Growers with small or terraced fields need to spray crops where a tractor can't go. A man with a knapsack sprayer is slow there and breathes the mist. They want an agricultural spraying hexacopter drone with a five-litre tank that one person can carry to the field, unfold, fill and fly. It travels in a car boot or on a small trailer.

Customers already own the batteries: two six-cell, 10 Ah packs used in series, with an XT90 plug. Together the packs weigh 2.8 kg. The drone works in its own drifting spray and in light rain, with water-based crop chemicals. It lands on rough ground. Folding and unfolding must need no tools. A broken arm must be exchangeable at the farm with hand tools and no soldering.

| Need | Target or limit |
|---|---|
| Yearly volume | 200 |
| Liquid carried | 5 litres, 5 kg |
| Supply | 44.4 V nominal, from the packs above |
| Hover with full tank, using 80% of the charge | at least 8 minutes |
| Spray rate | at least 1.1 litres a minute |
| Sprayed width, nozzles 1 m above the crop | at least 3 m |
| Mass without batteries and liquid | at most 7.5 kg |
| Folded, batteries off, loose parts packed separately | at most 550 x 550 x 550 mm |
| Level landing, fully loaded | three times the weight, no permanent bend |
| Environment | outdoor, wet, 0 to 50 °C |
| Build cost without batteries | at most €1,900, with tooling spread over the first two years |

**Design reasoning**

**What six rotors must lift**

The drone may weigh 7.5 kg, but I budget 6.5 kg. With 5 kg of liquid and about 2.8 kg of batteries it takes off at 14.3 kg, or 140 N. Each rotor then hovers at 23 N. For climbing and gusts I want nearly twice that, so 44 N at each motor is the load case for arms and body. Landing at three times the weight puts 420 N on the gear.

**Folding sets the arm length**

Arms that swing sideways round the body lose at once. With fold pins 144 mm from the centre and a motor reaching 391 mm past the pin, a sideways arm ends √(144² + 391²) = 417 mm from the centre. The limit is 275 mm.

The arms therefore fold down, like an umbrella. The pin must stand higher than the arm is long: it lies 404.5 mm above the floor, and the folded motors hang about 20 mm clear of the ground. That puts the motors 505 mm from the centre. Neighbouring motors are also 505 mm apart, so 20-inch propellers (508 mm) would overlap. 18-inch propellers leave 48 mm between discs. Their blades fold back along the arm.

**Motor, propeller and battery**

I estimate 44 N at 6,500 rpm and 23 N at 4,700 rpm, still to be tested. At full thrust 700 W ÷ 681 rad/s = 1.03 N m. The direct-drive motor gives 0.8 N m continuously and 1.3 N m at peak, so full thrust is for seconds only. Hover scales to about 0.54 N m. At 180 rpm a volt, 44.4 V would spin it to 8,000 rpm unloaded, which leaves room for 6,500.

Thrust passes from the bell to the shaft's head and down to a clip under the lower of two 686 bearings. Each blade pulls an estimated 900 N at full speed. Its 7 mm bronze bush spreads that over 7 x 6 mm, or 21 MPa in the glass-filled nylon.

**An arm that holds without loading its latch**

Full thrust gives 44 N x 0.361 m = 15.9 N m at the fold. A latch 18 mm above the fold pin would have to hold 15.9 ÷ 0.018 = 880 N. Instead the pin sits low, and thrust presses the knuckle's back against a solid face in the root fork. The latch holds only the arm's weight. It is a sprung cross pin in a level slot, with a knob at each end to pinch.

The arm is 20 x 1.5 mm tube in 7075 aluminium. It bends 2.0 mm at full thrust; a 16 x 1 mm tube would bend 5.7 mm. Stress at the knuckle's mouth is 14.7 N m ÷ 375 mm³ = 39 MPa.

Four folded arms rest on rubber in their forks. The two side arms rest on the boom mounts, short of the skids.

**A body of two plates and six forks**

The forks stand 27 mm high between a bottom plate and a ring-shaped frame plate. The fold moment becomes a pull in one and a push in the other: 15.9 ÷ 0.027 = 590 N an arm. Opposite arms balance across the ring. The plates are routed phenolic laminate, half as dense as aluminium and insulating under the electrics. The bottom plate is 3 mm thick and the frame plate 4 mm. The deck above is 2 mm, carries only the batteries, and comes off by six screws.

**Legs round a hanging tank**

Four separate legs would each need a socket that resists bending. Two bent hoops of 10 x 2 mm tube carry the moment of one leg across to the other. The loaded centre of mass lies about 21 mm behind the middle and the hoops 90 mm before and behind it, so in a hard landing each rear leg takes 210 N x 111 ÷ 180 = 130 N. The moment at the saddle is 130 N x 110 mm = 14.3 N m, which gives 167 MPa in 6061-T6, about 60% of its yield. Skids and braces join the hoops through eight identical clamp tees.

The tank hangs under the hoops on four posts, with the batteries above it. Its filler stands outside the deck's edge, so it can be filled with the batteries on.

**Spray width against packed width**

Two 110° nozzles 1,192 mm apart cover 2 x 1,000 x tan 55° + 1,192 = 4,050 mm from 1 m height. A fixed boom that wide can't meet the folded limit, so each half slides out of a socket once a cam lever is opened and its hose released. The sockets sit 21 mm behind the side arms' plane, and a folding arm tube passes them with 1.25 mm to spare. Pins and flats key the nozzles so that the fans always lie along the boom.

The bought diaphragm pump gives 1.3 l/min at 4 bar. It hangs under the tank's tail on inserts in blind pockets, so no screw pierces the wall.

**Choosing processes for 200 a year**

- The tank is rotationally moulded in HDPE. A blow mould would give quicker cycles, but 400 tanks can't repay it within the cost aim.
- Tees and blades are injection moulded. Sixteen tee halves a drone come from one cavity shape, and the blades need two hands.
- Forks, knuckles, pods, hubs and boom mounts are milled in 6061. I give inside corners a radius the cutter can make.
- Pins, posts, shafts and spacers are turned. Motor bases are turned, then milled; motor bells are turned, then drilled.
- Tubes are sawn, and most are drilled in jigs; the hoops must be bent soft, then hardened to T6, as the bend stretches their outer side by 20%. Pod covers, hub plates, the battery socket's seal and the buffers are laser cut.
- Stators, magnet rings, speed controllers, bearings, pump, nozzles, avionics and mast are bought.

**Leads that fold with the arm**

The speed controller sits in the pod under its motor, against an aluminium roof that takes its heat. Only two supply wires and a signal lead run through the arm. In the tube they lie in five loose turns, 54 mm long at 5 mm radius, storing up to 42 mm; I estimate that folding takes less than 20 mm. The cable bores are 12.5 mm, and their bushes pass an XT30 plug, so an arm comes away with its leads.

A distribution board with slots for eight fuses feeds six arms, the pump and the 5 V module. The fuses aren't in the model yet, and must suit the 50.4 V of full packs. Hoses run from the sump to the pump, then to a tee under the cross rod and out to both nozzles.

**Assembly and service**

Forks, spacers and panels go on the bottom plate first, then the finished arms, the hoops and the electrics. Frame plate and deck close the body. Skids, tank and pump follow, then the cross bar with its booms, and the propellers last. The cross bar drops off by four screws to let the tank down. To change an arm, lift the deck, cut one tie, unplug the leads, take the clip off the fold pin and pull the pin.

**Check against the brief**

- Volume, 200 a year: met; every process suits it.
- Liquid: to be tested. I estimate 5.2 litres under the neck, only 4% over the target, and the scatter of the moulding may take part of that.
- Supply: met in voltage, at 44.4 V. Full thrust draws 115 A through a socket rated 90 A, 120 A at peak, so it must stay brief; the flight controller needs a time limit for it. Whether the packs can give 115 A isn't shown: the buyer must tell their discharge rating.
- Hover: 444 Wh x 0.8 ÷ 2,000 W = 10.7 minutes; to be tested.
- Spray rate: met at 1.3 l/min by the pump's rating, against 1.1; two 015 tips pass 2 x 0.59 x √(4 ÷ 3) = 1.36 l/min at its 4 bar.
- Width: 4.05 m by geometry; to be tested in the rotors' wash.
- Mass: 6.5 kg by budget; to be confirmed by weighing. One person carries 9.3 kg with the batteries, still to be tried.
- Folded: met, about 495 x 500 x 480 mm with booms off and mast down.
- Landing: to be tested. The rear hoop, which is loaded most, holds on paper at 167 MPa; tees and clamps need a drop test. Rough ground: not shown; the load on the legs when one skid lands first has still to be worked out.
- Wet, 0 to 50 °C: to be tested. The motors have only shielded bearings and varnish, so they mustn't be hosed. The body isn't sealed, and its bare distribution board needs a protective coating that isn't drawn or specified.
- Tool-free folding: to be tested. Every step is done by hand, but the booms must come out before the side arms fold, and play in hinges and legs eats into the 1.25 mm between arm tube and boom socket. I must add that play up before release, and set the sockets further back if it's too much.
- Arm exchange: no soldering; to be tried at a farm. The frame plate overhangs the lead ties, by about 18 mm at the two arms beside the battery socket, so cutters must reach in under it.
- Cost: not costed; parts, labour and tooling must be added up against €1,900. The rotationally moulded tank, the single tee shape, six arms alike but for their blades, and bought motor parts serve it.

One trade-off and one danger remain. Tank tail and pump put the loaded centre of mass about 21 mm behind the middle, so the rear rotors lift 7% more than the mean. There is also no stop button: the radio disarms the motors, and only pulling the battery plug isolates them. Whoever fills the tank with that plug in reaches between propellers that a stray command could start. I won't release the model below for building until it has an arming switch that keeps all six motors off, can be worked without reaching between the propellers, and has been tested against opening in flight, by shaking or wet. Until then safe filling is missed. The switch's place and circuit have still to be worked out: the blades reach 734 mm from the centre and the nozzles only 609 mm, so even at a boom's end a switch would sit 125 mm inside their sweep.

design.py (build123d, millimetres) builds the pieces and their assembly, and ends with product, the parts list, where each made piece names the folder of its shop programs. Its other words: bodies: what moves as one, the first standing still; joins: how the copies of a body hold; joints: a tree, each at 0 in the pose drawn; stops: copies that meet at the end of a range; springs: their two ends; cables: drawn only; order: each copy with the way it comes from, and how far; show: about six seconds of the product at work; bends: pressed aside as the other moves; carries: the load of its use; yearly: how many are made in a year; spec: the ratings, loads, sizes and flows of such a product; drives: what moves each axis; tools: tool points with their payload; balances: it walks, flies, swims or balances. Part 1 of 3:

FILE: design.py
"""Five-litre spraying hexacopter: plate body, six folding arms, tank, hoop legs and spray boom."""

import functools
import math

from build123d import *


# ---- Layout: x along the boom, the filler toward -y
ARMS = range(6)
ARM_STEP = 60
MOTOR_R = 505
ARM_Z = 414
HUB_ANGLES = (95, 143, 175, 92, 154, 8)
SIDES = (1, -1)

# ---- M3 frame screws, lead-ins and fits
M3, M3_CLEAR, M3_DEPTH, M3_CORE, M3_DRILL_DEPTH = 3, 3.4, 7, 2.5, 9
SPOT_FACE, SINK_D, SINK_HEAD_D, LEAD_IN, PIN_LEAD_IN, MILL_R = 6, 6.9, 6.72, 0.5, 0.3, 3.2
TUBE_PLAY = 0.1  # drawn tube can't be turned down, so its sockets are wider

# ---- Body
PLATE_T, BOTTOM_T = 2, 3
BOTTOM_Z = 397
BAY_Z = BOTTOM_Z + BOTTOM_T
FORK_H = 27
FRAME_Z = BAY_Z + FORK_H
SPACER_L, SPACER_D, SPACER_R = 31, 6, 119
DECK_Z = BAY_Z + SPACER_L
APOTHEM, SIDE_HALF, CORNER_HALF, DECK_CORNER = 126, 42, 18, 142
FRAME_T, FRAME_APOTHEM, FRAME_CORNER, FRAME_OPENING, BRIDGE_APOTHEM, BRIDGE_TURN = SPACER_L - FORK_H, 115.5, 122, 176, 65.5, 150
PANEL_T, PANEL_L, PANEL_TOP_L, PANEL_NOTCH_Z = 1.5, 103, 79, 17
PANEL_R = SPACER_R + (SPACER_D + PANEL_T) / 2
GROOVE_W, GROOVE_DEEP, PANEL_PLAY = 1.8, 1.5, 0.2
STRAP_X, STRAP_Y, STRAP_W, STRAP_T, STRAP_RISE = 35, 50, 20, 1.4, 42
STRAP_SLOT = (21, 3)
CHANNEL, CHANNEL_RIM, CHANNEL_FLOOR = (74.5, 22.5, 2), 2.75, 1
INLET_AT, INLET_SIZE = (-76, 72), (20.6, 10)  # XT90
SEAL_W, SEAL_GRIP = 2.5, 0.2
REAR, REAR_PORT_X, REAR_PORT_Z, GROMMET_HOLE, PUMP_SOCKET_D, PUMP_PLUG_L = 1, 28, 13, 12, 9, 28

# ---- Arm fold; its pieces have their origin on the fold pin
FOLD_R, FOLD_Z, PIN_D = 144, 404.5, 4
PIN_PLAY = 0.04
AXIS_UP = ARM_Z - FOLD_Z
FORK_W, FORK_BACK, JAW_W, EAR_R, CHEEK_LEAN = 32, 44, 24, FOLD_Z - BAY_Z, 18
STOP_X = 16
HEEL_BACK, HEEL_DOWN, HEEL_LEAN, HEEL_PLAY, NOTCH_RELIEF = 18, 16, 28, 0.2, 4.4
BUFFER, BUFFER_FLOOR, BUFFER_DOWN = (22, 6, 5), 7.5, 11
FORK_HOLES = [(x, y) for x in (-40, -28) for y in (-11.5, 11.5)]
CHEEK_RISE, CHEEK_RAMP_X, CHEEK_RAMP_R = 3.5, -19, 6.2
LATCH_X, LATCH_UP, LATCH_TRAVEL, LATCH_SLOT_W = -13, 18, 6, 4.2
LATCH_BAY_X, LATCH_BAY_UP = 22, 15.5
KNOB_D, KNOB_L, LATCH_GRIP, LATCH_THREAD = 8, 7, 32.6, 5.5
SPRING_D, SPRING_WIRE, SPRING_FREE, SPRING_COILS, SPRING_BORE, SPRING_SEAT = 4, 0.45, 28, 17, 4.3, 36
SPRING_FITTED = SPRING_SEAT + LATCH_X - PIN_D / 2
CABLE_BORE, BUSH_WALL, FORK_BORE_UP = 12.5, 0.6, 8  # passes an XT30 all the way, so an arm and its controller come off with their leads
TIE_TAB, TIE_W, TIE_T = (7, 6, 1.2), 2.5, 0.8
ARM_WIRE_D, SIGNAL_D, MAST_LEAD_D, LAY_R, LAY_PITCH, LAY_TURNS = 3.5, 1.8, 3, 5, 54, 5
TAB_TOP, TIED = BUSH_WALL + 0.5 - CABLE_BORE / 2, (7.2, 6)
KNUCKLE_W, KNUCKLE_UNDER, KNUCKLE_SQUARE, KNUCKLE_END, TAIL_X, TAIL_SQUARE = 23.8, 4, 14, 28, 9, 5
TAIL_STEP, NOTCH_UP, BORE_END = 6, 13.5, 8
SLEEVE_R = KNUCKLE_W / 2
LUG_W, LUG_DOWN, SLIT_W, PINCH_DOWN = 12, 17, 2, 13.5
KNUCKLE_SLIT_X, KNUCKLE_PINCH_X, LUG_TOE = 14, 22.5, 16.5
CLIP_GROOVE, CLIP_T = 3.2, 0.6  # DIN 6799 3.2
PIN_GROOVE = (-FORK_W - 0.2, -FORK_W - 0.25 - CLIP_T)
RELIEF_D, RELIEF_W = 2.3, 1.2

# ---- Arm tube and motor pod; the pod's origin is where the rotor axis crosses the arm's
ARM_D, ARM_WALL, TUBE_START, TUBE_SHORT, KEY_IN, KEY_HOLE = 20, 1.5, 5, 33, 4.5, 3.1
ARM_BORE = ARM_D + TUBE_PLAY
ARM_L = MOTOR_R - TUBE_SHORT - FOLD_R - TUBE_START
POD_IN, POD_OUT, POD_W, POD_UP, POD_DOWN, POD_WALL, POD_ROOF, POD_CORNER = -31, 25, 32, 8, 10.5, 2, 3.5, 3.2
POD_L, POD_X = POD_OUT - POD_IN, (POD_OUT + POD_IN) / 2
COLLAR_END, POD_LUG_L, POD_SLIT_L, POD_PINCH_X = 57, 11, 16, -51.5
RIB_W, RIB_UP, RIB_END = 7, 14, 42
VENT_L, VENT_W, VENT_XS, VENT_ZS = 12, 1.5, (-14, 8), (-7.5, -4, -0.5)
COVER_T, COVER_HOLES, COVER_BOSS_R = 1.5, [(20.5, 11.5), (-26.5, -11.5)], 3.4
DRAIN_D, DRAINS = 4, [(-19, 6), (-19, -6)]
ESC_SIZE, ESC_X, ESC_Z = (39, 27, 8), -3, POD_UP - POD_ROOF
MR30, MR30_TONGUE = (12, 13.4, 5.5), 6
PHASE_SOCKET = (1, 0, -ESC_SIZE[2] - MR30[2] / 2)
PHASE_X, PHASE_SLOT, PHASE_D, ROOF_SLOT = 19.5, (12, 5), 3.1, (16, 6)  # the slot in the roof passes the phase plug
MOTOR_PCD, SHAFT_CLEAR = 25, 12
MOTOR_Z = ARM_Z + POD_UP

# ---- Motor; heights from the base's underside
BASE_FOOT_R, BASE_RIM_R, BASE_H, BASE_FLOOR, BASE_PAD, BASE_PAD_R, BASE_TROUGH_R, BASE_WELL_R = 24, 29.5, 6.5, 2, 4.5, 16, 22.8, 28.2
WINDOWS, WINDOW_R, WINDOW_W, WINDOW_L = 24, 26, 4, 5.2
BEARING_D, BEARING_W, SHAFT_D, RING_IN, RING_OUT = 13, 5, 6, 8.2, 8.6  # 686 ZZ
POST_D, POST_H, POST_BORE, POST_SEAT_D, BEARING_SEAT = 17, 17.5, 11.4, 19, 12.99
STATOR_D, STATOR_H, STATOR_Z, TEETH, COIL_OUT = 52, 10, 7.5, 24, 2.2
AIR_GAP, MAGNET_T, MAGNETS, YOKE_D, YOKE_H = 0.4, 1, 28, 57.6, 10.5
BELL_D, BELL_Z, BELL_TOP, BELL_EDGE, BELL_ROOF = 60, 7, 23, 1, 2
BELL_BOSS_R, BELL_BOSS_TOP, BELL_BOSS_UNDER = 11.5, 24, 18.3
SHAFT_END, SHAFT_TOP, SHAFT_GROOVE, SHAFT_CLIP_T, SHIM_T = -2.8, 28, 4, 0.7, 0.5  # DIN 6799 4
SHAFT_GROOVE_Z = (-SHIM_T - 0.05, -SHIM_T - SHAFT_CLIP_T - 0.1)
SPACER_BORE, SPACER_OUT = 6.1, 8
PILOT_D, PILOT_DEEP = 8, 4.5

# ---- Folding propeller; heights from the bell's boss
BLADE_PIVOT, HUB_W, HUB_FOOT_L, HUB_FOOT_H, HUB_T, HUB_POST_D, HUB_SCREW_X = 18.5, 16, 23, 4.5, 3, 8, 7.5
ROOT_T, ROOT_L, WASHER_T, TOP_T, PIVOT_D, KEYHOLE_D, PLATE_EYE = 6, 8, 0.8, 2, 4, 6, 5
BLADE_EYE, BUSH_BORE, HUB_SCREW_SUNK, PIVOT_SHOULDER, PIVOT_THREAD = 7, 4.05, 2.2, 12, 5
HUB_POST_GAP = 0.3  # leaves the blades' friction to the nuts
HUB_Z = MOTOR_Z + BELL_BOSS_TOP
HUB_FACE = HUB_FOOT_H + HUB_T
HUB_H = HUB_FACE + ROOT_T + 2 * WASHER_T
BLADE_Z = HUB_Z + HUB_FACE + WASHER_T + ROOT_T / 2
# 18 x 6.4 inch, 23 N at 4700 rpm and 44 N at 6500: station from the pivot, leading edge y and z, trailing edge y and z, thickness, edge land
BLADE_CAMBER, BLADE_LAND = 0.05, 1
BLADE_ROWS = [
    (ROOT_L, HUB_W / 2, 0, -HUB_W / 2, 0, ROOT_T, ROOT_T),
    (14, 8.4, 0.6, -10.5, -1.5, 5.2, 4),
    (21, 9.5, 2, -17, -5, 4.4, 2),
    (29, 11, 3.2, -25, -8.3, 4, 1.1),
    (38, 11.5, 3.6, -28, -9.3, 3.8, BLADE_LAND),
    (52, 11, 3.5, -27, -8.7, 3.6, BLADE_LAND),
    (75, 10.2, 3.2, -24, -6.3, 3.2, BLADE_LAND),
    (105, 9.2, 3, -20.3, -3.2, 2.8, BLADE_LAND),
    (140, 8.2, 3, -16.3, -1, 2.3, BLADE_LAND),
    (176, 7.2, 3.2, -12.3, 0.6, 1.9, BLADE_LAND),
    (210, 6.5, 3.5, -8.5, 1.8, 1.5, BLADE_LAND),
]
BLADE_LAG, BLADE_LEAD = 120, 135  # until the root meets the hub

# ---- Landing gear
LEG_D, HOOP_Y, HOOP_BEND, SPLAY = 10, 90, 25, 13.5
HOOP_WALL, SKID_WALL = 2, 1.5
SKID_X, SKID_L, SLEEVE_D, SLEEVE_L, SLEEVE_END, SLEEVE_BORE = 198, 432, 30, 94, 219, 9
SKID_Z, SLEEVE_WALL = SLEEVE_D / 2, (SLEEVE_D - SLEEVE_BORE) / 2
SADDLE_X, SADDLE_W, SADDLE_L, SADDLE_H, SADDLE_GAP, SADDLE_BOLT = 84, 8, 23, 6.5, 0.5, 7.5
POST_Y = HOOP_Y - SADDLE_BOLT
HOOP_Z = BOTTOM_Z - SADDLE_H
TANK_POST_D, TANK_POST_L, POST_SHANK_D, POST_SHANK_L = 8, 7, 4.7, 12.8
TEE_WALL, TEE_HALF, TEE_STEM, TEE_GAP, TEE_BOLT, TEE_BOSS_D, TEE_SEAT, TEE_BOSS_H = 2.2, 13, 21, 0.3, 10, 6.6, 3, 7
TEE_CLEAR, TEE_PILOT, DRAFT = 3.2, 2.4, 3
TEE_BOSSES = ((1, TEE_SEAT, TEE_CLEAR), (-1, TEE_BOSS_H, TEE_PILOT))
BUTT = LEG_D / 2 + 0.5
PEG_D, PEG_H, PEG_HOLE, PEG_STEM = 2.8, 1.5, 3, 15
BRACE_Z = 226
BRACE_X = SKID_X - (BRACE_Z - SKID_Z) * math.tan(math.radians(SPLAY))
HOOP_CORNER = SKID_X - (HOOP_Z - SKID_Z) * math.tan(math.radians(SPLAY))
HOOP_LEG = (HOOP_Z - SKID_Z) / math.cos(math.radians(SPLAY)) - BUTT
BRACE_L = 2 * (HOOP_Y - BUTT)
BRACE_PEGS = (PEG_STEM - BUTT, BRACE_L - PEG_STEM + BUTT)
LEG_PEG = HOOP_LEG + BUTT - PEG_STEM

# ---- Boom; the mount's origin is on the brace, in the plane of the boom
BOOM_Y, BOOM_DROP = 21, 7  # behind and under the middle of the braces, so that the side arms fold past its sockets
BOOM_Z = BRACE_Z - BOOM_DROP
CROSS_D, CROSS_SHORT = 8, 7
CROSS_L = math.floor(2 * (BRACE_X - CROSS_SHORT))
MOUNT_IN, MOUNT_FACE, MOUNT_H, MOUNT_BOSS_D, MOUNT_BACK, MOUNT_END, SOCKET_D, SOCKET_FLOOR = 8, 12, 20, 13, 19, 34, 19.5, 9
MOUNT_NECK_D, MOUNT_NECK_L, MOUNT_TOE = 11.5, 5, 10
MOUNT_CAP, MOUNT_BOLT, BRACE_HOLE = (22, 14), 7, 3.2
MOUNT_FRONT, MOUNT_SEAT = BOOM_Y + MOUNT_CAP[0] / 2, MOUNT_CAP[0] / 2 - BOOM_Y + 0.5
MOUNT_SPOTS = [(0, side * MOUNT_BOLT - BOOM_Y) for side in SIDES]
CAM_X, CAM_Y, CAM_LUG_L, CAM_LUG_H, CAM_LUG_OUT, MOUNT_SLIT_X, MOUNT_SLIT_W, CAM_CLEAR = 28, 13.5, 12, 12, 17.5, 14, 2.5, 4.3
BOOM_PIN_D, BOOM_PIN_L, BOOM_PIN_AT = 2, 18, 8
THUMB_D, THUMB_L, M4 = 10, 18, 4
BOOM_D, BOOM_WALL, NOZZLE_X, CLAMP_W = 16, 1, 596, 14
BOOM_BORE, CROSS_BORE = BOOM_D + TUBE_PLAY, CROSS_D + TUBE_PLAY
NOZZLE_AT = NOZZLE_X - BRACE_X - SOCKET_FLOOR
BOOM_L = round(NOZZLE_AT + CLAMP_W / 2)
CLAMP_R, CLAMP_EAR, CLAMP_BOLT, CLAMP_GAP, STRAP_EAR_T, SADDLE_EAR_T, NOZZLE_SEAT = 11.5, 19.5, 15.5, 0.6, 6, 7, 16
NOZZLE_INLET, NOZZLE_D, NOZZLE_L, INLET_L, VALVE_DROP, VALVE_TILT = 7, 16, 58, 36, 17, 35
TONGUE_W, TONGUE_H, NOZZLE_SCREW_Z, HEAD_HOLE, TIP_FLATS = 8, 4, -9.5, 5.7, 7.8
BOOM_PULL = 360  # out of its socket, and clear of the folding motor

# ---- Tank
TANK_WALL, TANK_ROUND, TANK_BLEND = 2.5, 12, 1.5
TANK_HALF, TANK_FRONT, TANK_TOP, TANK_KNEE, TANK_TIP, TIP_HALF, OUTLET_Y = 78, -123, 378, 305, 238, 20, -21
SUMP_D, SUMP_Z, SUMP_ROUND = 46, 233, 6
TANK_WAIST, TAIL_HALF, TAIL_TAPER, TANK_REAR, TANK_REAR_HALF, KEEL_Z, KEEL_END = 112, 64, 170, 230, 44, 247, 65  # 5.2 l under the neck
BULGE_X, BULGE_HALF, BULGE_TOP, BULGE_LOW, BULGE_ROUND = 108, 48, 350, 325, 8
FILLER_Y, FILLER_D, FILLER_TOP, SPOUT_W, SPOUT_TOP, SPOUT_LIP, SPOUT_LOW = -170, 45, 390, 54, 373, 361, 344
CAP_D, CAP_H, CAP_ROOF, CAP_PITCH, CAP_RELIEF = 52, 20, 2.5, 3, 6
VENT_D, VENT_R, UMBRELLA_D, UMBRELLA_STEM = 1.5, 3.5, 12, 2
FILLER_HOLE, NECK_BORE, NECK_SPIGOT, NECK_H = 38, 34, TANK_WALL, FILLER_TOP - SPOUT_TOP
GASKET_D, GASKET_W, GASKET_T, GASKET_SQUEEZE = 45.6, 5, 1.5, 0.3
EAR_X, EAR_W, EAR_T, EAR_ROUND, EAR_HOLE = 98, 36, 13, 5, 6.3  # three walls of room for the powder, all round the screw's sleeve
EAR_Z = HOOP_Z - SADDLE_H - TANK_POST_L
OUTLET_HOLE, ELBOW_Z, ELBOW_R, WIDE_WASHER_T = 16, 216, 9, 0.8
PUMP_Y, PUMP_HOLES, PUMP_AXIS, PUMP_PORT = 100, [(x, y) for x in (-21, 21) for y in (-20, 28)], 25, (36, -32)
INSERT_D, INSERT_L, INSERT_POCKET, FOOT_T, FOOT_HOLE, FOOT_WASHER_T = 4, 6, 6.5, 2.5, 4.8, 0.5  # the wide holes take up the scatter of the tank's shrinkage
TEE_X, HOSE_TEE_D = 107, 13
HOSE_TEE_Z = BOOM_Z - (CROSS_D + HOSE_TEE_D) / 2

# ---- Distribution board and avionics
BOARD_R, BOARD_T, BOARD_POST_L, BOARD_HOLE = 64, 2, 8, 3.2
BOARD_Z = BAY_Z + BOARD_POST_L
BOARD_TOP = BOARD_Z + BOARD_T
LOBE_TURN, LOBE = 120, (30, 111, 17, 53)
OUTLET_TURNS = (*(ARM_STEP * k for k in ARMS), 30, 90)
XT30, XT30_TONGUE, XT30_PLUG_L = (10, 10.2, 5.2), 6, 12
SOCKET_R, XT30_BACK, XT30_PITCH, XT30_HOLE, XT30_PEGS = BOARD_R + 1, 8.05, 5, 1.9, (3.05, 5.5)
FUSE_AT, FUSE_PITCH, FUSE_SLOT = (42, -3.5), 8, (3.5, 2)  # MINI blade
XT90_PITCH, XT90_PIN, XT90_HOLE, PIN_OUT = 10.9, 4.5, 4.8, 1.5
PAD_SIZE = (30, 20, 2)
CONTROLLER_SIZE, POWER_SIZE, RECEIVER_SIZE, LINK_SIZE, GNSS_D, GNSS_H = (54, 39, 14), (40, 26, 13), (46, 24, 12), (32, 20, 8), 40, 14
MODULE_R, MODULE_TURNS = 97, {"power": 30, "receiver": 210, "link": 330}
MAST_Y, MAST_Z, MAST_L, MAST_D, MAST_DOWN, MAST_FOOT_T = 135, 406, 115, 6, 15, 3
MAST_SPOTS = [(s * 11, 111) for s in SIDES]

LOW = (Align.CENTER, Align.CENTER, Align.MIN)
HIGH = (Align.CENTER, Align.CENTER, Align.MAX)
CUT = Mode.SUBTRACT


def turned(x, y, angle):
    c, s = math.cos(math.radians(angle)), math.sin(math.radians(angle))
    return x * c - y * s, x * s + y * c


SPACER_SPOTS = [turned(SPACER_R, 0, ARM_STEP * (k + 0.5)) for k in ARMS]
FORK_SPOTS = [turned(FOLD_R + x, y, ARM_STEP * k) for k in ARMS for x, y in FORK_HOLES]
POST_SPOTS = [(s * SADDLE_X, t * POST_Y) for t in SIDES for s in SIDES]
BOARD_SPOTS = [*(turned(57, 0, a) for a in (45, 105, 210, 315)), turned(84, 48, LOBE_TURN)]
MOTOR_SPOTS = [turned(MOTOR_PCD / 2, 0, 45 + 90 * k) for k in range(4)]
STRAP_SPOTS = [(s * STRAP_X, t * STRAP_Y) for t in SIDES for s in SIDES]
LATCH_SLOT_ENDS = [(LATCH_X + x, LATCH_UP) for x in ((LATCH_SLOT_W - PIN_D + PIN_PLAY) / 2 - LATCH_TRAVEL, (PIN_D - PIN_PLAY - LATCH_SLOT_W) / 2)]
JAW_STEPS = [(KNUCKLE_UNDER, -HEEL_DOWN - 2 * MILL_R), (BUFFER_FLOOR, -BUFFER_DOWN - BUFFER[1] / 2), (STOP_X, -EAR_R), (LATCH_BAY_X, LATCH_BAY_UP)]  # floor and lower wall
PUMP = Pos(0, PUMP_Y, KEEL_Z)


# ---------------------------------------------------------------- features that many pieces share
def facing(point, way):
    return Plane(point, z_dir=way).location


def level(spots, z, turn=Location()):
    return [Pos(x, y, z) * turn for x, y in spots]


def rod(d, start, way, length, mode=Mode.ADD):
    """A round boss or bore from a point."""
    with Locations(facing(start, way)):
        Cylinder(d / 2, length, align=LOW, mode=mode)


def tapped(start, way, depth=M3_DEPTH, drilled=M3_DRILL_DEPTH):
    """A blind M3 hole: the thread at its major diameter, and the tap drill beyond it."""
    rod(M3, start, way, depth, CUT)
    rod(M3_CORE, start, way, drilled, CUT)


def lead_in(d, start, way, size=LEAD_IN):
    """Chamfers the mouth of a bore."""
    with Locations(facing(start, way)):
        Cone(d / 2 + size, d / 2 - size, 2 * size, align=LOW, mode=CUT)


def collar_section(rib=False):
    """Sleeve of knuckle and pod, with the lug of its pinch screw."""
    with BuildSketch(mode=Mode.PRIVATE) as section:
        Circle(SLEEVE_R)
        Rectangle(LUG_W, LUG_DOWN, align=(Align.CENTER, Align.MAX))
        if rib:
            Rectangle(RIB_W, RIB_UP, align=(Align.CENTER, Align.MIN))
        fillet([v for v in section.vertices() if abs(math.hypot(v.X, v.Y) - SLEEVE_R) < 0.01 and abs(v.Y) > 1], MILL_R)
    return section.sketch


def spun(profile, mode=Mode.ADD):
    """Revolves (r, z) corners about Z."""
    with BuildSketch(Plane.XZ) as section:
        Polygon(*profile, align=None)
    revolve(section.sketch, Axis.Z, mode=mode)


def make_tube(d, wall, length):
    with BuildPart() as tube:
        with BuildSketch():
            Circle(d / 2)
            Circle(d / 2 - wall, mode=CUT)
        extrude(amount=length)
    return tube.part


# ---------------------------------------------------------------- body
def body_outline(corner):
    half = ARM_STEP / 2
    side = [(corner, -CORNER_HALF), (corner, CORNER_HALF), turned(APOTHEM, -SIDE_HALF, half), turned(APOTHEM, SIDE_HALF, half)]
    with BuildSketch(mode=Mode.PRIVATE) as outline:
        Polygon(*(turned(x, y, ARM_STEP * k) for k in ARMS for x, y in side), align=None)
        fillet([v for v in outline.vertices() if math.hypot(v.X, v.Y) > corner], 3)
        fillet([v for v in outline.vertices() if abs(math.hypot(v.X, v.Y) - math.hypot(APOTHEM, SIDE_HALF)) < 0.01], 20)
    return outline.sketch


def make_bottom_plate():
    """The forks' heels pass through the notches in its corners."""
    with BuildPart() as plate:
        extrude(body_outline(FOLD_R - KNUCKLE_UNDER), BOTTOM_T)
        with BuildSketch():
            with PolarLocations(FOLD_R - HEEL_BACK - HEEL_PLAY, len(ARMS)):
                Rectangle(HEEL_BACK, FORK_W + 2 * HEEL_PLAY, align=(Align.MIN, Align.CENTER))
                with GridLocations(0, FORK_W + 2 * HEEL_PLAY - NOTCH_RELIEF, 1, 2):
                    Circle(NOTCH_RELIEF / 2)
        extrude(amount=BOTTOM_T, mode=CUT)
        with BuildSketch(Plane.XY.offset(BOTTOM_T)):
            with PolarLocations(PANEL_R, len(ARMS), ARM_STEP / 2):
                SlotCenterToCenter(PANEL_L + 2 * PANEL_PLAY, GROOVE_W, rotation=90)
        extrude(amount=-GROOVE_DEEP, mode=CUT)
        with Locations(*FORK_SPOTS, *SPACER_SPOTS, *POST_SPOTS, *BOARD_SPOTS, *MAST_SPOTS):
            Hole(M3_CLEAR / 2)
    return plate.part


def frame_opening():
    """Lays plugs and avionics open; a bridge takes the ring past the battery socket."""
    with BuildSketch(mode=Mode.PRIVATE) as opening:
        Circle(FRAME_OPENING / 2)
        with PolarLocations(BRIDGE_APOTHEM, 1, BRIDGE_TURN):
            Rectangle(FRAME_OPENING, FRAME_OPENING, align=(Align.MIN, Align.CENTER), mode=CUT)
        fillet([v for v in opening.vertices() if v.X < 0], 10)
    return opening.sketch


def make_frame_plate():
    """A ring on the forks' tops: it takes the 600 N with which each arm pushes inward, and bears the deck"""
    with BuildPart() as plate:
        with BuildSketch() as outline:
            RegularPolygon(FRAME_APOTHEM, len(ARMS), major_radius=False)
            RegularPolygon(FRAME_CORNER, len(ARMS), major_radius=False, rotation=ARM_STEP / 2, mode=Mode.INTERSECT)
            with Locations((INLET_AT[0] - 10, INLET_AT[1])):
                Rectangle(INLET_SIZE[0] + 23, INLET_SIZE[1] + 3, mode=CUT)
            fillet(outline.vertices(), 2.2)
            add(frame_opening(), mode=CUT)
        extrude(amount=FRAME_T)
        with Locations(*level(FORK_SPOTS, FRAME_T)):
            CounterSinkHole(M3_CLEAR / 2, SINK_D / 2, counter_sink_angle=90)
    return plate.part


def inlet_window():
    with BuildSketch(mode=Mode.PRIVATE) as window:
        RectangleRounded(*(size + 2 * SEAL_W for size in INLET_SIZE), SEAL_W)
    return window.sketch


def make_deck():
    """Carries the batteries."""
    with BuildPart() as deck:
        extrude(body_outline(DECK_CORNER), PLATE_T)
        with BuildSketch():
            with Locations(*STRAP_SPOTS):
                SlotOverall(*STRAP_SLOT, rotation=90)
            with Locations(INLET_AT):
                add(inlet_window())
        extrude(amount=PLATE_T, mode=CUT)
        with Locations(*SPACER_SPOTS):
            Hole(M3_CLEAR / 2)
    return deck.part


def make_strap_channel():
    """Bonded under the deck, it shuts the two slots of a strap off from the electrics"""
    long, wide, deep = CHANNEL
    with BuildPart() as channel:
        with BuildSketch():
            RectangleRounded(long + 2 * CHANNEL_RIM, wide + 2 * CHANNEL_RIM, 5)
        extrude(amount=-deep - CHANNEL_FLOOR)
        with BuildSketch():
            RectangleRounded(long, wide, 2.2)
        extrude(amount=-deep, mode=CUT)
    return channel.part


def make_inlet_seal():
    """Bonded in the deck's window and stretched over the battery socket"""
    with BuildPart() as seal:
        extrude(inlet_window(), PLATE_T)
        xt_body(*(size - 2 * SEAL_GRIP for size in INLET_SIZE), PLATE_T, CUT)
    return seal.part


def make_side_panel():
    """Bonded in its groove in the bottom plate, with its back against a spacer, so the deck lifts off freely; the notches clear the latch knobs."""
    low, high = -GROOVE_DEEP, SPACER_L - PANEL_PLAY
    half = [(PANEL_L / 2, low), (PANEL_L / 2, PANEL_NOTCH_Z), (PANEL_TOP_L / 2, PANEL_NOTCH_Z), (PANEL_TOP_L / 2, high)]
    with BuildPart() as panel:
        with BuildSketch() as outline:
            Polygon(*half, *((-x, y) for x, y in reversed(half)), align=None)
            fillet([v for v in outline.vertices() if v.Y == PANEL_NOTCH_Z and abs(v.X) == PANEL_TOP_L / 2], 2)
        extrude(amount=PANEL_T)
    return panel.part


def make_rear_panel():
    """Holds the pump's socket and the grommet of the mast's lead"""
    with BuildPart() as panel:
        add(make_side_panel())
        for side, d in zip(SIDES, (PUMP_SOCKET_D + 0.1, GROMMET_HOLE)):
            with Locations((side * REAR_PORT_X, REAR_PORT_Z)):
                Hole(d / 2)
    return panel.part


def make_deck_spacer():
    with BuildPart() as spacer:
        Cylinder(SPACER_D / 2, SPACER_L, align=LOW)
        chamfer(spacer.edges().filter_by(GeomType.CIRCLE), 0.3)
        tapped((0, 0, 0), (0, 0, 1))
        tapped((0, 0, SPACER_L), (0, 0, -1))
    return spacer.part


# ---------------------------------------------------------------- arm fold
def make_root_fork():
    """Thrust presses the knuckle against the face between the cheeks; the latch, in its level slot, bears the arm's weight. The heel seats a buffer, and its lip stops the folded arm."""
    top = FORK_H - EAR_R
    crest = top + CHEEK_RISE
    toe_x, toe_z = turned(EAR_R / math.cos(math.radians(CHEEK_LEAN + HEEL_LEAN) / 2), 0, (CHEEK_LEAN - HEEL_LEAN) / 2)
    with BuildPart() as fork:
        with BuildSketch(Plane.XZ) as cheek:
            Polygon((-FORK_BACK, -EAR_R), (-HEEL_BACK, -EAR_R), (-HEEL_BACK, -HEEL_DOWN), (toe_x - (HEEL_DOWN + toe_z) * math.tan(math.radians(HEEL_LEAN)), -HEEL_DOWN), (toe_x, toe_z),
                    (toe_x - (crest - toe_z) * math.tan(math.radians(CHEEK_LEAN)), crest), (CHEEK_RAMP_X + CHEEK_RISE, crest), (CHEEK_RAMP_X, top), (-FORK_BACK, top), align=None)
            fillet(cheek.vertices().sort_by(Axis.X)[-1], EAR_R)
            fillet([v for v in cheek.vertices() if v.X == CHEEK_RAMP_X], CHEEK_RAMP_R)
            Circle(PIN_D / 2, mode=CUT)
            SlotCenterPoint((LATCH_X - LATCH_TRAVEL / 2, LATCH_UP), LATCH_SLOT_ENDS[1], LATCH_SLOT_W, mode=CUT)
        extrude(amount=FORK_W / 2, both=True)
        for floor, low in JAW_STEPS:
            with BuildSketch(Plane.YZ.offset(-floor)):
                with Locations((0, low)):
                    RectangleRounded(JAW_W, 3 * FORK_H, MILL_R, align=(Align.CENTER, Align.MIN))
            extrude(amount=FORK_BACK, mode=CUT)
        rod(CABLE_BORE, (-STOP_X, 0, FORK_BORE_UP), (-1, 0, 0), FORK_BACK, CUT)
        rod(SPRING_BORE, (0, 0, LATCH_UP), (-1, 0, 0), SPRING_SEAT, CUT)
        for side in SIDES:
            lead_in(PIN_D, (0, side * FORK_W / 2, 0), (0, -side, 0), PIN_LEAD_IN)
        for x, y in FORK_HOLES:
            tapped((x, y, -EAR_R), (0, 0, 1))
            tapped((x, y, top), (0, 0, -1))
    return fork.part


def make_fold_buffer():
    """90 Shore A. It takes the 1.5 J of an arm that is let fall, and the folded arm rests on it"""
    with BuildPart() as buffer:
        with BuildSketch():
            SlotOverall(*BUFFER[:2])
        extrude(amount=BUFFER[2])
    return buffer.part


def make_knuckle():
    """Clamps the arm tube. The latch pin lies on its tail, which fills the fork so that the pin isn't bent; the notch below lets the wires bend at three diameters when it is folded."""
    tail, lug = LATCH_UP - PIN_D / 2, AXIS_UP - LUG_DOWN
    top = AXIS_UP + SLEEVE_R + 1
    with BuildPart() as knuckle:
        with BuildSketch(Plane.YZ.offset(-STOP_X)):
            with Locations((0, AXIS_UP)):
                add(collar_section())
        extrude(amount=STOP_X + KNUCKLE_END)
        with BuildSketch(Plane.YZ.offset(-STOP_X)):
            with Locations((0, AXIS_UP)):
                Rectangle(KNUCKLE_W, LUG_DOWN, align=(Align.CENTER, Align.MAX))
        extrude(amount=STOP_X + KNUCKLE_SQUARE)
        with BuildSketch(Plane.YZ.offset(-STOP_X)):
            Rectangle(KNUCKLE_W, AXIS_UP + SLEEVE_R, align=(Align.CENTER, Align.MIN))
        extrude(amount=STOP_X - TAIL_SQUARE)
        with BuildSketch(Plane.XZ):
            Polygon((-STOP_X, 0), (-TAIL_STEP, 0), (-TAIL_STEP, -KNUCKLE_UNDER), (LUG_TOE, -KNUCKLE_UNDER), (LUG_TOE - KNUCKLE_UNDER - lug, lug), (KNUCKLE_END, lug),
                    (KNUCKLE_END, top), (-TAIL_X, top), (-TAIL_X, tail), (-STOP_X, tail), align=None)
        extrude(amount=KNUCKLE_W, both=True, mode=Mode.INTERSECT)
        rod(PIN_D, (0, -KNUCKLE_W, 0), (0, 1, 0), 2 * KNUCKLE_W, CUT)
        rod(ARM_BORE, (TUBE_START, 0, AXIS_UP), (1, 0, 0), KNUCKLE_END, CUT)
        lead_in(ARM_BORE, (KNUCKLE_END, 0, AXIS_UP), (-1, 0, 0))
        lead_in(PIN_D, (0, KNUCKLE_W / 2, 0), (0, -1, 0), PIN_LEAD_IN)
        rod(CABLE_BORE, (-BORE_END, 0, AXIS_UP), (1, 0, 0), BORE_END + TUBE_START, CUT)
        with BuildSketch(Plane.XY.offset(NOTCH_UP)):
            with Locations((-STOP_X, 0)):
                RectangleRounded(2 * (STOP_X - KNUCKLE_UNDER), CABLE_BORE, MILL_R)
        extrude(amount=-FORK_H, mode=CUT)
        with BuildSketch(Plane.XY.offset(AXIS_UP)):
            with Locations((KNUCKLE_END, 0)):
                SlotOverall(2 * (KNUCKLE_END - KNUCKLE_SLIT_X), SLIT_W)
        extrude(amount=-LUG_DOWN, mode=CUT)
        rod(M3, (TUBE_START + KEY_IN, 0, AXIS_UP), (0, 0, -1), LUG_DOWN, CUT)
        pinch_holes(KNUCKLE_PINCH_X, AXIS_UP - PINCH_DOWN)
    return knuckle.part


def pinch_holes(x, z):
    rod(SPOT_FACE, (x, -LUG_W / 2, z), (0, -1, 0), SLEEVE_R, CUT)
    rod(M3_CLEAR, (x, 0, z), (0, -1, 0), LUG_W / 2, CUT)
    rod(M3, (x, 0, z), (0, 1, 0), SLEEVE_R, CUT)


def make_fold_pin():
    r, (near, far) = (PIN_D - PIN_PLAY) / 2, PIN_GROOVE
    with BuildPart() as pin:
        spun([(0, 1.5), (3.2, 1.5), (3.5, 1.2), (3.5, 0), (r, 0), (r, near), (CLIP_GROOVE / 2, near), (CLIP_GROOVE / 2, far),
              (r, far), (r, near - 2), (r - 0.4, near - 2.4), (0, near - 2.4)])
    return pin.part


def make_latch_pin():
    """One knob is turned on the pin; the other screws against its shoulder."""
    r, end, knob = (PIN_D - PIN_PLAY) / 2, LATCH_GRIP / 2, KNOB_D / 2
    with BuildPart() as pin:
        spun([(0, end + KNOB_L), (knob - 0.6, end + KNOB_L), (knob, end + KNOB_L - 0.6), (knob, end), (r, end), (r, -end), (RELIEF_D / 2, -end),
              (RELIEF_D / 2, -end - RELIEF_W), (M3 / 2, -end - RELIEF_W), (M3 / 2, 0.4 - end - LATCH_THREAD), (1.1, -end - LATCH_THREAD), (0, -end - LATCH_THREAD)])
    return pin.part


def make_latch_knob():
    with BuildPart() as knob:
        Cylinder(KNOB_D / 2, KNOB_L, align=LOW)
        chamfer(knob.edges().filter_by(GeomType.CIRCLE).sort_by(Axis.Z)[-1], 0.6)
        Hole(M3 / 2)
    return knob.part


def make_latch_spring():
    return make_tube(SPRING_D, SPRING_WIRE, SPRING_FITTED)


# ---------------------------------------------------------------- arm and pod
def make_arm_tube():
    """A set screw at each end keys it against twist."""
    with BuildPart() as tube:
        add(make_tube(ARM_D, ARM_WALL, ARM_L))
        rod(KEY_HOLE, (0, 0, KEY_IN), (1, 0, 0), ARM_D, CUT)
        rod(KEY_HOLE, (0, 0, ARM_L - KEY_IN), (-1, 0, 0), ARM_D, CUT)
    return tube.part


def pod_room():
    with BuildSketch(mode=Mode.PRIVATE) as room:
        with Locations((POD_X, 0)):
            Rectangle(POD_L - 2 * POD_WALL, POD_W - 2 * POD_WALL)
        for x, y in COVER_HOLES:
            with Locations((x + math.copysign(2, x), y + math.copysign(2, y))):
                RectangleRounded(2 * COVER_BOSS_R + 4, 2 * COVER_BOSS_R + 4, 2, mode=CUT)
        fillet([v for v in room.vertices() if abs(v.X - POD_X) == POD_L / 2 - POD_WALL or abs(v.Y) == POD_W / 2 - POD_WALL], POD_CORNER)
    return room.sketch


def make_motor_pod():
    """Clamps on the tube and carries the motor; its roof is the heat sink of the speed controller."""
    lug_end = POD_LUG_L - COLLAR_END
    with BuildPart() as pod:
        with BuildSketch(Plane.YZ.offset(-COLLAR_END)):
            add(collar_section(rib=True))
        extrude(amount=COLLAR_END + POD_IN)
        with Locations((lug_end, 0, -SLEEVE_R)):
            Box(POD_L, POD_W, LUG_DOWN, align=(Align.MIN, Align.CENTER, Align.MAX), mode=CUT)
        with Locations((-RIB_END, 0, SLEEVE_R)):
            Box(POD_L, POD_W, RIB_UP, align=(Align.MAX, Align.CENTER, Align.MIN), mode=CUT)
        with Locations((POD_X, 0, -POD_DOWN)):
            Box(POD_L, POD_W, POD_UP + POD_DOWN, align=LOW)
        extrude(Pos(0, 0, -POD_DOWN) * pod_room(), POD_DOWN + POD_UP - POD_ROOF, dir=(0, 0, 1), mode=CUT)
        rod(ARM_BORE, (-TUBE_SHORT, 0, 0), (-1, 0, 0), COLLAR_END, CUT)
        lead_in(ARM_BORE, (-COLLAR_END, 0, 0), (1, 0, 0))
        rod(CABLE_BORE, (-TUBE_SHORT, 0, 0), (1, 0, 0), TUBE_SHORT + POD_IN + POD_WALL, CUT)
        with BuildSketch():
            with Locations((-COLLAR_END, 0)):
                SlotOverall(2 * POD_SLIT_L, SLIT_W)
        extrude(amount=-LUG_DOWN, mode=CUT)
        pinch_holes(POD_PINCH_X, -PINCH_DOWN)
        rod(M3, (-TUBE_SHORT - KEY_IN, 0, 0), (0, 0, 1), RIB_UP, CUT)
        with BuildSketch():
            Circle(SHAFT_CLEAR / 2)
            with Locations((PHASE_X, 0)):
                SlotOverall(*ROOF_SLOT, rotation=90)
        extrude(amount=POD_UP, mode=CUT)
        with Locations(*level(MOTOR_SPOTS, ESC_Z, FLIP)):
            CounterSinkHole(M3_CLEAR / 2, SINK_D / 2, POD_ROOF, counter_sink_angle=90)
        for x, y in COVER_HOLES:
            tapped((x, y, -POD_DOWN), (0, 0, 1))
        with BuildSketch(Plane.XZ):
            with Locations(*((x, z) for x in VENT_XS for z in VENT_ZS)):
                SlotOverall(VENT_L, VENT_W)
        extrude(amount=POD_W, both=True, mode=CUT)
        with BuildSketch(Plane.YZ):
            with Locations(*((0, z) for z in VENT_ZS)):
                SlotOverall(VENT_L, VENT_W)
        extrude(amount=POD_L, mode=CUT)
    return pod.part


def make_pod_cover():
    """With drain holes; its foam pad presses the speed controller to the roof and keeps the phase plug in"""
    with BuildPart() as cover:
        with BuildSketch():
            with Locations((POD_X, 0)):
                RectangleRounded(POD_L - 0.4, POD_W, 1)
            with Locations(*COVER_HOLES):
                Circle(M3_CLEAR / 2, mode=CUT)
            with Locations(*DRAINS):
                Circle(DRAIN_D / 2, mode=CUT)
        extrude(amount=COVER_T)
    return cover.part


# ---------------------------------------------------------------- motor
def make_motor_base():
    """Carries both bearings and the stator; cooling air leaves by the windows of its skirt."""
    seat, bore = BEARING_SEAT / 2, POST_BORE / 2
    with BuildPart() as base:
        spun([(seat + 0.3, 0), (BASE_FOOT_R, 0), (BASE_RIM_R, BASE_H - 1.5), (BASE_RIM_R, BASE_H), (BASE_WELL_R, BASE_H), (BASE_WELL_R, BASE_PAD),
              (BASE_TROUGH_R, BASE_PAD), (BASE_TROUGH_R, BASE_FLOOR), (BASE_PAD_R, BASE_FLOOR), (BASE_PAD_R, BASE_PAD), (POST_SEAT_D / 2, BASE_PAD), (POST_SEAT_D / 2, STATOR_Z), (POST_D / 2, STATOR_Z),
              (POST_D / 2, POST_H - 0.4), (POST_D / 2 - 0.4, POST_H), (seat + 0.3, POST_H), (seat, POST_H - 0.3), (seat, POST_H - BEARING_W),
              (bore, POST_H - BEARING_W), (bore, BEARING_W), (seat, BEARING_W), (seat, 0.3)])
        with BuildSketch():
            with PolarLocations(WINDOW_R, WINDOWS):
                SlotOverall(WINDOW_L, WINDOW_W, rotation=90)
            with Locations((PHASE_X, 0)):
                SlotOverall(*PHASE_SLOT, rotation=90)
            with Locations(*MOTOR_SPOTS):
                Circle(M3 / 2)
        extrude(amount=BASE_H, mode=CUT)
    return base.part


def make_motor_bell():
    r, roof = BELL_D / 2, BELL_TOP - BELL_ROOF
    with BuildPart() as bell:
        spun([(SHAFT_D / 2, POST_H), (RING_IN / 2, POST_H), (RING_IN / 2, BELL_BOSS_UNDER), (BELL_BOSS_R, BELL_BOSS_UNDER), (BELL_BOSS_R, roof),
              (YOKE_D / 2 - 1, roof), (YOKE_D / 2 - 1, BELL_Z + YOKE_H), (YOKE_D / 2, BELL_Z + YOKE_H), (YOKE_D / 2, BELL_Z + 0.3), (YOKE_D / 2 + 0.3, BELL_Z), (r, BELL_Z),
              (r, BELL_TOP - BELL_EDGE), (r - BELL_EDGE, BELL_TOP), (BELL_BOSS_R + 2, BELL_TOP), (BELL_BOSS_R, BELL_BOSS_TOP), (SHAFT_D / 2, BELL_BOSS_TOP)])
        lead_in(SHAFT_D, (0, 0, BELL_BOSS_TOP), (0, 0, -1), PIN_LEAD_IN)
        with Locations((HUB_SCREW_X, 0), (-HUB_SCREW_X, 0)):
            Cylinder(M3 / 2, BELL_BOSS_TOP, align=LOW, mode=CUT)
    return bell.part


def make_motor_shaft():
    """Pressed into the bell up to its head, which takes the thrust and centres the hub; it slips through the bearings"""
    r, tight, groove, head = SHAFT_D / 2 - 0.005, SHAFT_D / 2 + 0.015, SHAFT_GROOVE / 2, PILOT_D / 2 - 0.03
    high, low = SHAFT_GROOVE_Z
    with BuildPart() as shaft:
        spun([(0, SHAFT_END), (r - 0.4, SHAFT_END), (r, SHAFT_END + 0.4), (r, low), (groove, low), (groove, high), (r, high), (r, POST_H + 0.2), (tight, POST_H + 0.5),
              (tight, BELL_BOSS_TOP), (head, BELL_BOSS_TOP), (head, SHAFT_TOP - 0.5), (head - 0.5, SHAFT_TOP), (0, SHAFT_TOP)])
    return shaft.part


def make_bearing_spacer():
    """Lies between the inner rings"""
    return make_ring(SPACER_BORE, SPACER_OUT, POST_H - 2 * BEARING_W)


def make_stator():
    """Laminated teeth with their coils"""
    with BuildPart() as stator:
        with BuildSketch():
            Circle(STATOR_D / 2)
            with PolarLocations(STATOR_D / 2 - 3, TEETH, 180 / TEETH):
                Rectangle(14, 0.8, mode=CUT)
            Circle(POST_D / 2 + 0.02, mode=CUT)
        extrude(amount=STATOR_H)
        with PolarLocations(20.5, TEETH):
            with Locations((0, 0, -COIL_OUT)):
                Box(7, 3.4, STATOR_H + 2 * COIL_OUT, align=LOW)
    return stator.part


def make_magnet_ring():
    """Steel yoke with its magnets"""
    inner = STATOR_D / 2 + AIR_GAP
    with BuildPart() as ring:
        with BuildSketch():
            Circle(YOKE_D / 2 - 0.02)
            Circle(inner, mode=CUT)
            with PolarLocations(inner, MAGNETS):
                Rectangle(2 * MAGNET_T, 1, mode=CUT)
        extrude(amount=YOKE_H)
    return ring.part


# ---------------------------------------------------------------- propeller
def make_propeller_hub():
    """Its two screws end inside the bell's boss, clear of the bearing post that stands still under them."""
    with BuildPart() as hub:
        with BuildSketch():
            SlotCenterToCenter(2 * BLADE_PIVOT, HUB_W)
        extrude(amount=HUB_FACE)
        with BuildSketch():
            Rectangle(4 * BLADE_PIVOT, 2 * HUB_W)
            Rectangle(HUB_FOOT_L, 2 * HUB_W, mode=CUT)
        extrude(amount=HUB_FOOT_H, mode=CUT)
        Cylinder(HUB_POST_D / 2, HUB_H - HUB_POST_GAP, align=LOW)
        Hole(SHAFT_D / 2)
        rod(PILOT_D, (0, 0, 0), (0, 0, 1), PILOT_DEEP, CUT)
        lead_in(PILOT_D, (0, 0, 0), (0, 0, 1))
        with Locations((0, 0, HUB_FACE)), GridLocations(2 * HUB_SCREW_X, 0, 2, 1):
            CounterBoreHole(M3_CLEAR / 2, SPOT_FACE / 2, HUB_SCREW_SUNK)
        with GridLocations(2 * BLADE_PIVOT, 0, 2, 1):
            Hole(PIVOT_D / 2)
    return hub.part


def make_hub_plate():
    """The key reaches the hub screws through its two large holes."""
    with BuildPart() as plate:
        with BuildSketch():
            SlotCenterToCenter(2 * BLADE_PIVOT, HUB_W)
            with GridLocations(2 * HUB_SCREW_X, 0, 2, 1):
                Circle(KEYHOLE_D / 2, mode=CUT)
            Circle(PLATE_EYE / 2, mode=CUT)
            with GridLocations(2 * BLADE_PIVOT, 0, 2, 1):
                Circle(PIVOT_D / 2, mode=CUT)
        extrude(amount=TOP_T)
    return plate.part


def blade_line(row, side):
    """Points of a section from leading to trailing edge: side 1 the back, -1 the face, 0 the camber line."""
    x, nose_y, nose_z, tail_y, tail_z, thick, land = row
    camber = BLADE_CAMBER * (nose_y - tail_y) * (ROOT_T - land) / (ROOT_T - BLADE_LAND)
    points = []
    for t in (0, 0.04, 0.12, 0.3, 0.5, 0.75, 1):
        full = 2.6 * math.sqrt(t) * (1 - t)
        points.append(Vector(x, nose_y + (tail_y - nose_y) * t, nose_z + (tail_z - nose_z) * t + 4 * camber * t * (1 - t) + side * (land + (thick - land) * full) / 2))
    return points


def blade_curve(row, side):
    return Edge.make_spline(blade_line(row, side), parameters=[0, 0.06, 0.15, 0.32, 0.52, 0.76, 1])


@functools.cache
def make_blade_ccw():
    """Moulded round a bronze bush, which spreads its 900 N of pull at full speed."""
    sections = []
    for row in BLADE_ROWS:
        back, face = blade_curve(row, 1), blade_curve(row, -1)
        sections.append(Wire([back, Edge.make_line(back @ 1, face @ 1), face, Edge.make_line(face @ 0, back @ 0)]))
    with BuildPart() as blade:
        with BuildSketch():
            Circle(HUB_W / 2)
            Rectangle(ROOT_L, HUB_W, align=(Align.MIN, Align.CENTER))
            Circle(BLADE_EYE / 2, mode=CUT)
        extrude(amount=ROOT_T / 2, both=True)
        add(Solid.make_loft(sections))
    return blade.part


def make_blade_cw():
    with BuildPart() as blade:
        add(mirror(make_blade_ccw(), Plane.XZ, mode=Mode.PRIVATE))
    return blade.part


# ---------------------------------------------------------------- landing gear
def leg_pegs():
    """Where the pegs of the skids' tees enter a hoop, and from which way."""
    return [(Vector(s * HOOP_CORNER, 0, 0) - LEG_WAYS[s] * LEG_PEG, ACROSS_LEG[s]) for s in SIDES]

def make_hoop():
    """One bent tube makes two legs; its origin is the middle of its top. It is drilled only at its feet, where it doesn't bend."""
    foot = (HOOP_CORNER + HOOP_LEG * math.sin(math.radians(SPLAY)), -HOOP_LEG * math.cos(math.radians(SPLAY)))
    with BuildPart() as hoop:
        with BuildLine(Plane.XZ) as path:
            FilletPolyline((-foot[0], foot[1]), (-HOOP_CORNER, 0), (HOOP_CORNER, 0), foot, radius=HOOP_BEND)
        with BuildSketch(Plane(path.wire() @ 0, z_dir=path.wire() % 0)):
            Circle(LEG_D / 2)
            Circle(LEG_D / 2 - HOOP_WALL, mode=CUT)
        sweep(path=path.wire())
        for centre, across in leg_pegs():
            rod(PEG_HOLE, centre - across * LEG_D, across, 2 * LEG_D, CUT)
    return hoop.part


def half_clamp(long, wide, holes):
    """Seats a leg tube along X; holes: x, y and diameter."""
    with BuildPart() as clamp:
        with BuildSketch(Plane.YZ):
            with Locations((0, SADDLE_GAP)):
                Rectangle(wide, SADDLE_H - SADDLE_GAP, align=(Align.CENTER, Align.MIN))
            Circle(LEG_D / 2, mode=CUT)
        extrude(amount=long / 2, both=True)
        for x, y, d in holes:
            rod(d, (x, y, 0), (0, 0, 1), SADDLE_H, CUT)
    return clamp.part


def make_saddle():
    """Lies under the bottom plate. The hoop screw passes inboard of the tube, and the cap's second screw enters its thread outboard."""
    return half_clamp(SADDLE_W, SADDLE_L, [(0, -SADDLE_BOLT, M3_CLEAR), (0, SADDLE_BOLT, M3)])


def make_saddle_cap():
    return half_clamp(SADDLE_W, SADDLE_L, [(0, side * SADDLE_BOLT, M3_CLEAR) for side in SIDES])


def make_tank_post():
    """The knurled nut of a hoop screw. Its shank passes through a tank ear, so the tank screw can't crush it."""
    r, shank = TANK_POST_D / 2, POST_SHANK_D / 2
    with BuildPart() as post:
        spun([(M3 / 2, -POST_SHANK_L), (shank - 0.3, -POST_SHANK_L), (shank, 0.3 - POST_SHANK_L), (shank, 0), (r, 0), (r, TANK_POST_L - 0.3), (r - 0.3, TANK_POST_L), (M3 / 2, TANK_POST_L)])
    return post.part


def make_tee_half():
    """Two like halves clamp a tube along X and a stem along Y, with a peg in the stem's end; each half takes the other's screw."""
    r = LEG_D / 2 + TEE_WALL
    with BuildPart() as tee:
        rod(2 * r, (-TEE_HALF - 1, 0, 0), (1, 0, 0), 2 * TEE_HALF + 2)
        rod(2 * r, (0, 0, 0), (0, 1, 0), TEE_STEM + 1)
        with BuildSketch(Plane.XY.offset(TEE_GAP)):
            with Locations((0, 2 * r - TEE_STEM)):
                Rectangle(2 * TEE_HALF, 4 * TEE_STEM - 4 * r)
        extrude(amount=2 * r, taper=DRAFT, mode=Mode.INTERSECT)
        with BuildSketch(Plane.XY.offset(TEE_GAP)):
            with Locations((0, TEE_BOLT / 2)):
                Rectangle(2 * TEE_BOLT, TEE_BOLT)
            with Locations((0, TEE_BOLT)):
                Rectangle(2 * TEE_BOLT, TEE_BOSS_D - 2)
        extrude(amount=TEE_WALL)
        for side, high, hole in TEE_BOSSES:
            with BuildSketch(Plane.XY.offset(TEE_GAP)):
                with Locations((side * TEE_BOLT, TEE_BOLT)):
                    Circle(TEE_BOSS_D / 2)
            extrude(amount=high - TEE_GAP, taper=DRAFT)
            rod(hole, (side * TEE_BOLT, TEE_BOLT, 0), (0, 0, 1), high, CUT)
        rod(LEG_D, (-TEE_HALF - 1, 0, 0), (1, 0, 0), 2 * TEE_HALF + 2, CUT)
        rod(LEG_D, (0, 0, 0), (0, 1, 0), TEE_STEM + 1, CUT)
        rod(PEG_D, (0, PEG_STEM, LEG_D / 2 - PEG_H), (0, 0, 1), PEG_H + 0.5)
    return tee.part


def make_skid():
    return make_tube(LEG_D, SKID_WALL, SKID_L)


def brace_holes():
    """Centre, way and diameter: one at each end for a tee's pegs, and two upright for the boom mount's screws."""
    pegs = [(Vector(0, 0, z), Vector(turned(1, 0, -SPLAY)), PEG_HOLE) for z in BRACE_PEGS]
    return pegs + [(Vector(0, 0, BRACE_L / 2 + side * MOUNT_BOLT), Y, BRACE_HOLE) for side in SIDES]


def make_brace():
    with BuildPart() as brace:
        add(make_tube(LEG_D, SKID_WALL, BRACE_L))
        for centre, across, d in brace_holes():
            rod(d, centre - across * LEG_D, across, 2 * LEG_D, CUT)
    return brace.part


def make_skid_sleeve():
    """Stretched over the skid."""
    return make_tube(SLEEVE_D, SLEEVE_WALL, SLEEVE_L)


# ---------------------------------------------------------------- boom
def make_right_mount():
    """Screwed under a side brace, so the whole bar drops off for the tank. It takes the cross rod inboard and clamps a boom tube in its slit socket; its face bears the side arm's buffer."""
    half = MOUNT_H / 2
    low, high = -half - BOOM_DROP, half - BOOM_DROP
    with BuildPart() as mount:
        with BuildSketch(Plane.YZ.offset(MOUNT_FACE)) as section:
            with Locations((0, -BOOM_DROP)):
                Circle(SOCKET_D / 2)
                Rectangle(CAM_LUG_OUT, CAM_LUG_H, align=(Align.MIN, Align.CENTER))
            fillet([v for v in section.vertices() if 0 < v.X < SOCKET_D / 2], MILL_R)
        extrude(amount=MOUNT_END - MOUNT_FACE)
        with Locations((MOUNT_END - CAM_LUG_L, SOCKET_D / 2, -BOOM_DROP)):
            Box(MOUNT_END, CAM_LUG_OUT, SOCKET_D, align=(Align.MAX, Align.MIN, Align.CENTER), mode=CUT)
        with BuildSketch(Plane.YZ.offset(-MOUNT_IN)) as block:
            Polygon((half, low), (half, high), (-MOUNT_FRONT, high), (-MOUNT_FRONT, -MOUNT_TOE), (-half, low), align=None)
            fillet(block.vertices(), 3)
        extrude(amount=MOUNT_IN + MOUNT_FACE)
        rod(MOUNT_NECK_D, (-MOUNT_IN, 0, -BOOM_DROP), (-1, 0, 0), MOUNT_NECK_L)
        rod(MOUNT_BOSS_D, (-MOUNT_BACK, 0, -BOOM_DROP), (1, 0, 0), MOUNT_BACK - MOUNT_IN - MOUNT_NECK_L)
        rod(BOOM_BORE, (SOCKET_FLOOR, 0, -BOOM_DROP), (1, 0, 0), MOUNT_END, CUT)
        rod(CROSS_BORE, (-CROSS_SHORT, 0, -BOOM_DROP), (-1, 0, 0), MOUNT_BACK, CUT)
        lead_in(BOOM_BORE, (MOUNT_END, 0, -BOOM_DROP), (-1, 0, 0))
        lead_in(CROSS_BORE, (-MOUNT_BACK, 0, -BOOM_DROP), (1, 0, 0))
        with BuildSketch(Plane.XZ):
            with Locations((0, LEG_D / 2)):
                SlotCenterToCenter(LEG_D, LEG_D, rotation=90)
        extrude(amount=MOUNT_FRONT, both=True, mode=CUT)
        with Locations((0, MOUNT_SEAT, -SADDLE_GAP)):
            Box(2 * MOUNT_END, MOUNT_FRONT, MOUNT_H, align=(Align.CENTER, Align.MAX, Align.MIN), mode=CUT)
        with BuildSketch(Plane.XZ):
            with Locations((MOUNT_END, -BOOM_DROP)):
                SlotOverall(2 * (MOUNT_END - MOUNT_SLIT_X), MOUNT_SLIT_W)
        extrude(amount=-CAM_LUG_OUT, mode=CUT)
        with Locations(*MOUNT_SPOTS):
            Hole(M3 / 2)
        with Locations((CAM_X, CAM_Y)):
            Hole(CAM_CLEAR / 2)
    return mount.part


def make_left_mount():
    with BuildPart() as mount:
        add(mirror(make_right_mount(), Plane.XZ, mode=Mode.PRIVATE))
    return mount.part


def make_mount_cap():
    return half_clamp(*MOUNT_CAP, [(side * MOUNT_BOLT, 0, M3_CLEAR) for side in SIDES])


def make_thumb_nut():
    """Knurled; sets the squeeze of the cam lever."""
    with BuildPart() as nut:
        spun([(M4 / 2, 0), (4, 0), (4, 4), (THUMB_D / 2, 5), (THUMB_D / 2, THUMB_L - 0.8), (THUMB_D / 2 - 0.8, THUMB_L), (M4 / 2, THUMB_L)])
    return nut.part


def make_cross_rod():
    """Solid, to bear a hand at a nozzle"""
    with BuildPart() as bar:
        Cylinder(CROSS_D / 2, CROSS_L, align=LOW)
    return bar.part


def make_boom_tube():
    """A pin through its root runs in the socket's slit, and the head of the nozzle's screw keys the clamp in its hole: the nozzle always points down."""
    with BuildPart() as tube:
        add(make_tube(BOOM_D, BOOM_WALL, BOOM_L))
        rod(BOOM_PIN_D, (0, -BOOM_D, BOOM_PIN_AT), (0, 1, 0), 2 * BOOM_D, CUT)
        rod(HEAD_HOLE, (0, 0, NOZZLE_AT), (1, 0, 0), BOOM_D, CUT)
    return tube.part


def make_nozzle_strap():
    with BuildPart() as strap:
        with BuildSketch(Plane.YZ) as section:
            Circle(CLAMP_R)
            Rectangle(2 * CLAMP_EAR, 2 * STRAP_EAR_T)
            fillet([v for v in section.vertices() if abs(v.X) < CLAMP_R and abs(v.Y) > 1], MILL_R)
            fillet([v for v in section.vertices() if abs(v.X) == CLAMP_EAR], 1)
            with Locations((0, CLAMP_GAP)):
                Rectangle(3 * CLAMP_EAR, 3 * CLAMP_EAR, align=(Align.CENTER, Align.MAX), mode=CUT)
            Circle(BOOM_D / 2, mode=CUT)
        extrude(amount=CLAMP_W / 2, both=True)
        with GridLocations(0, 2 * CLAMP_BOLT, 1, 2):
            Hole(M3_CLEAR / 2)
    return strap.part


def make_nozzle_saddle():
    """The groove in its foot takes the nozzle's tongue, and so sets the fan along the boom."""
    half = [(CLAMP_EAR, -CLAMP_GAP), (CLAMP_EAR, -SADDLE_EAR_T), (CLAMP_R + 1, -SADDLE_EAR_T), (NOZZLE_D / 2 - 1, -NOZZLE_SEAT)]
    with BuildPart() as saddle:
        with BuildSketch(Plane.YZ) as section:
            Polygon(*((-y, z) for y, z in half), *reversed(half), align=None)
            fillet([v for v in section.vertices() if v.Y == -SADDLE_EAR_T and abs(v.X) < CLAMP_EAR], MILL_R)
            Circle(BOOM_D / 2, mode=CUT)
        extrude(amount=CLAMP_W / 2, both=True)
        with Locations((0, 0, -NOZZLE_SEAT)):
            Box(CLAMP_W, TONGUE_W, TONGUE_H, align=LOW, mode=CUT)
        CounterBoreHole(M3_CLEAR / 2, SPOT_FACE / 2, -NOZZLE_SCREW_Z)
        with GridLocations(0, 2 * CLAMP_BOLT, 1, 2):
            Hole(M3 / 2)
    return saddle.part


# ---------------------------------------------------------------- tank
def pillow(views, radius, inset):
    """What the outlines on the given planes have in common, with all edges rounded, and set in by inset."""
    with BuildPart(mode=Mode.PRIVATE) as body:
        for k, (plane, corners) in enumerate(views):
            with BuildSketch(plane) as outline:
                Polygon(*corners, align=None)
                offset(amount=-radius, kind=Kind.INTERSECTION)
            extrude(outline.sketch, 500, both=True, mode=Mode.INTERSECT if k else Mode.ADD)
        offset(amount=radius - inset, kind=Kind.ARC)
    return body.part


def both_sides(half):
    return [*half, *((-x, y) for x, y in reversed(half))]
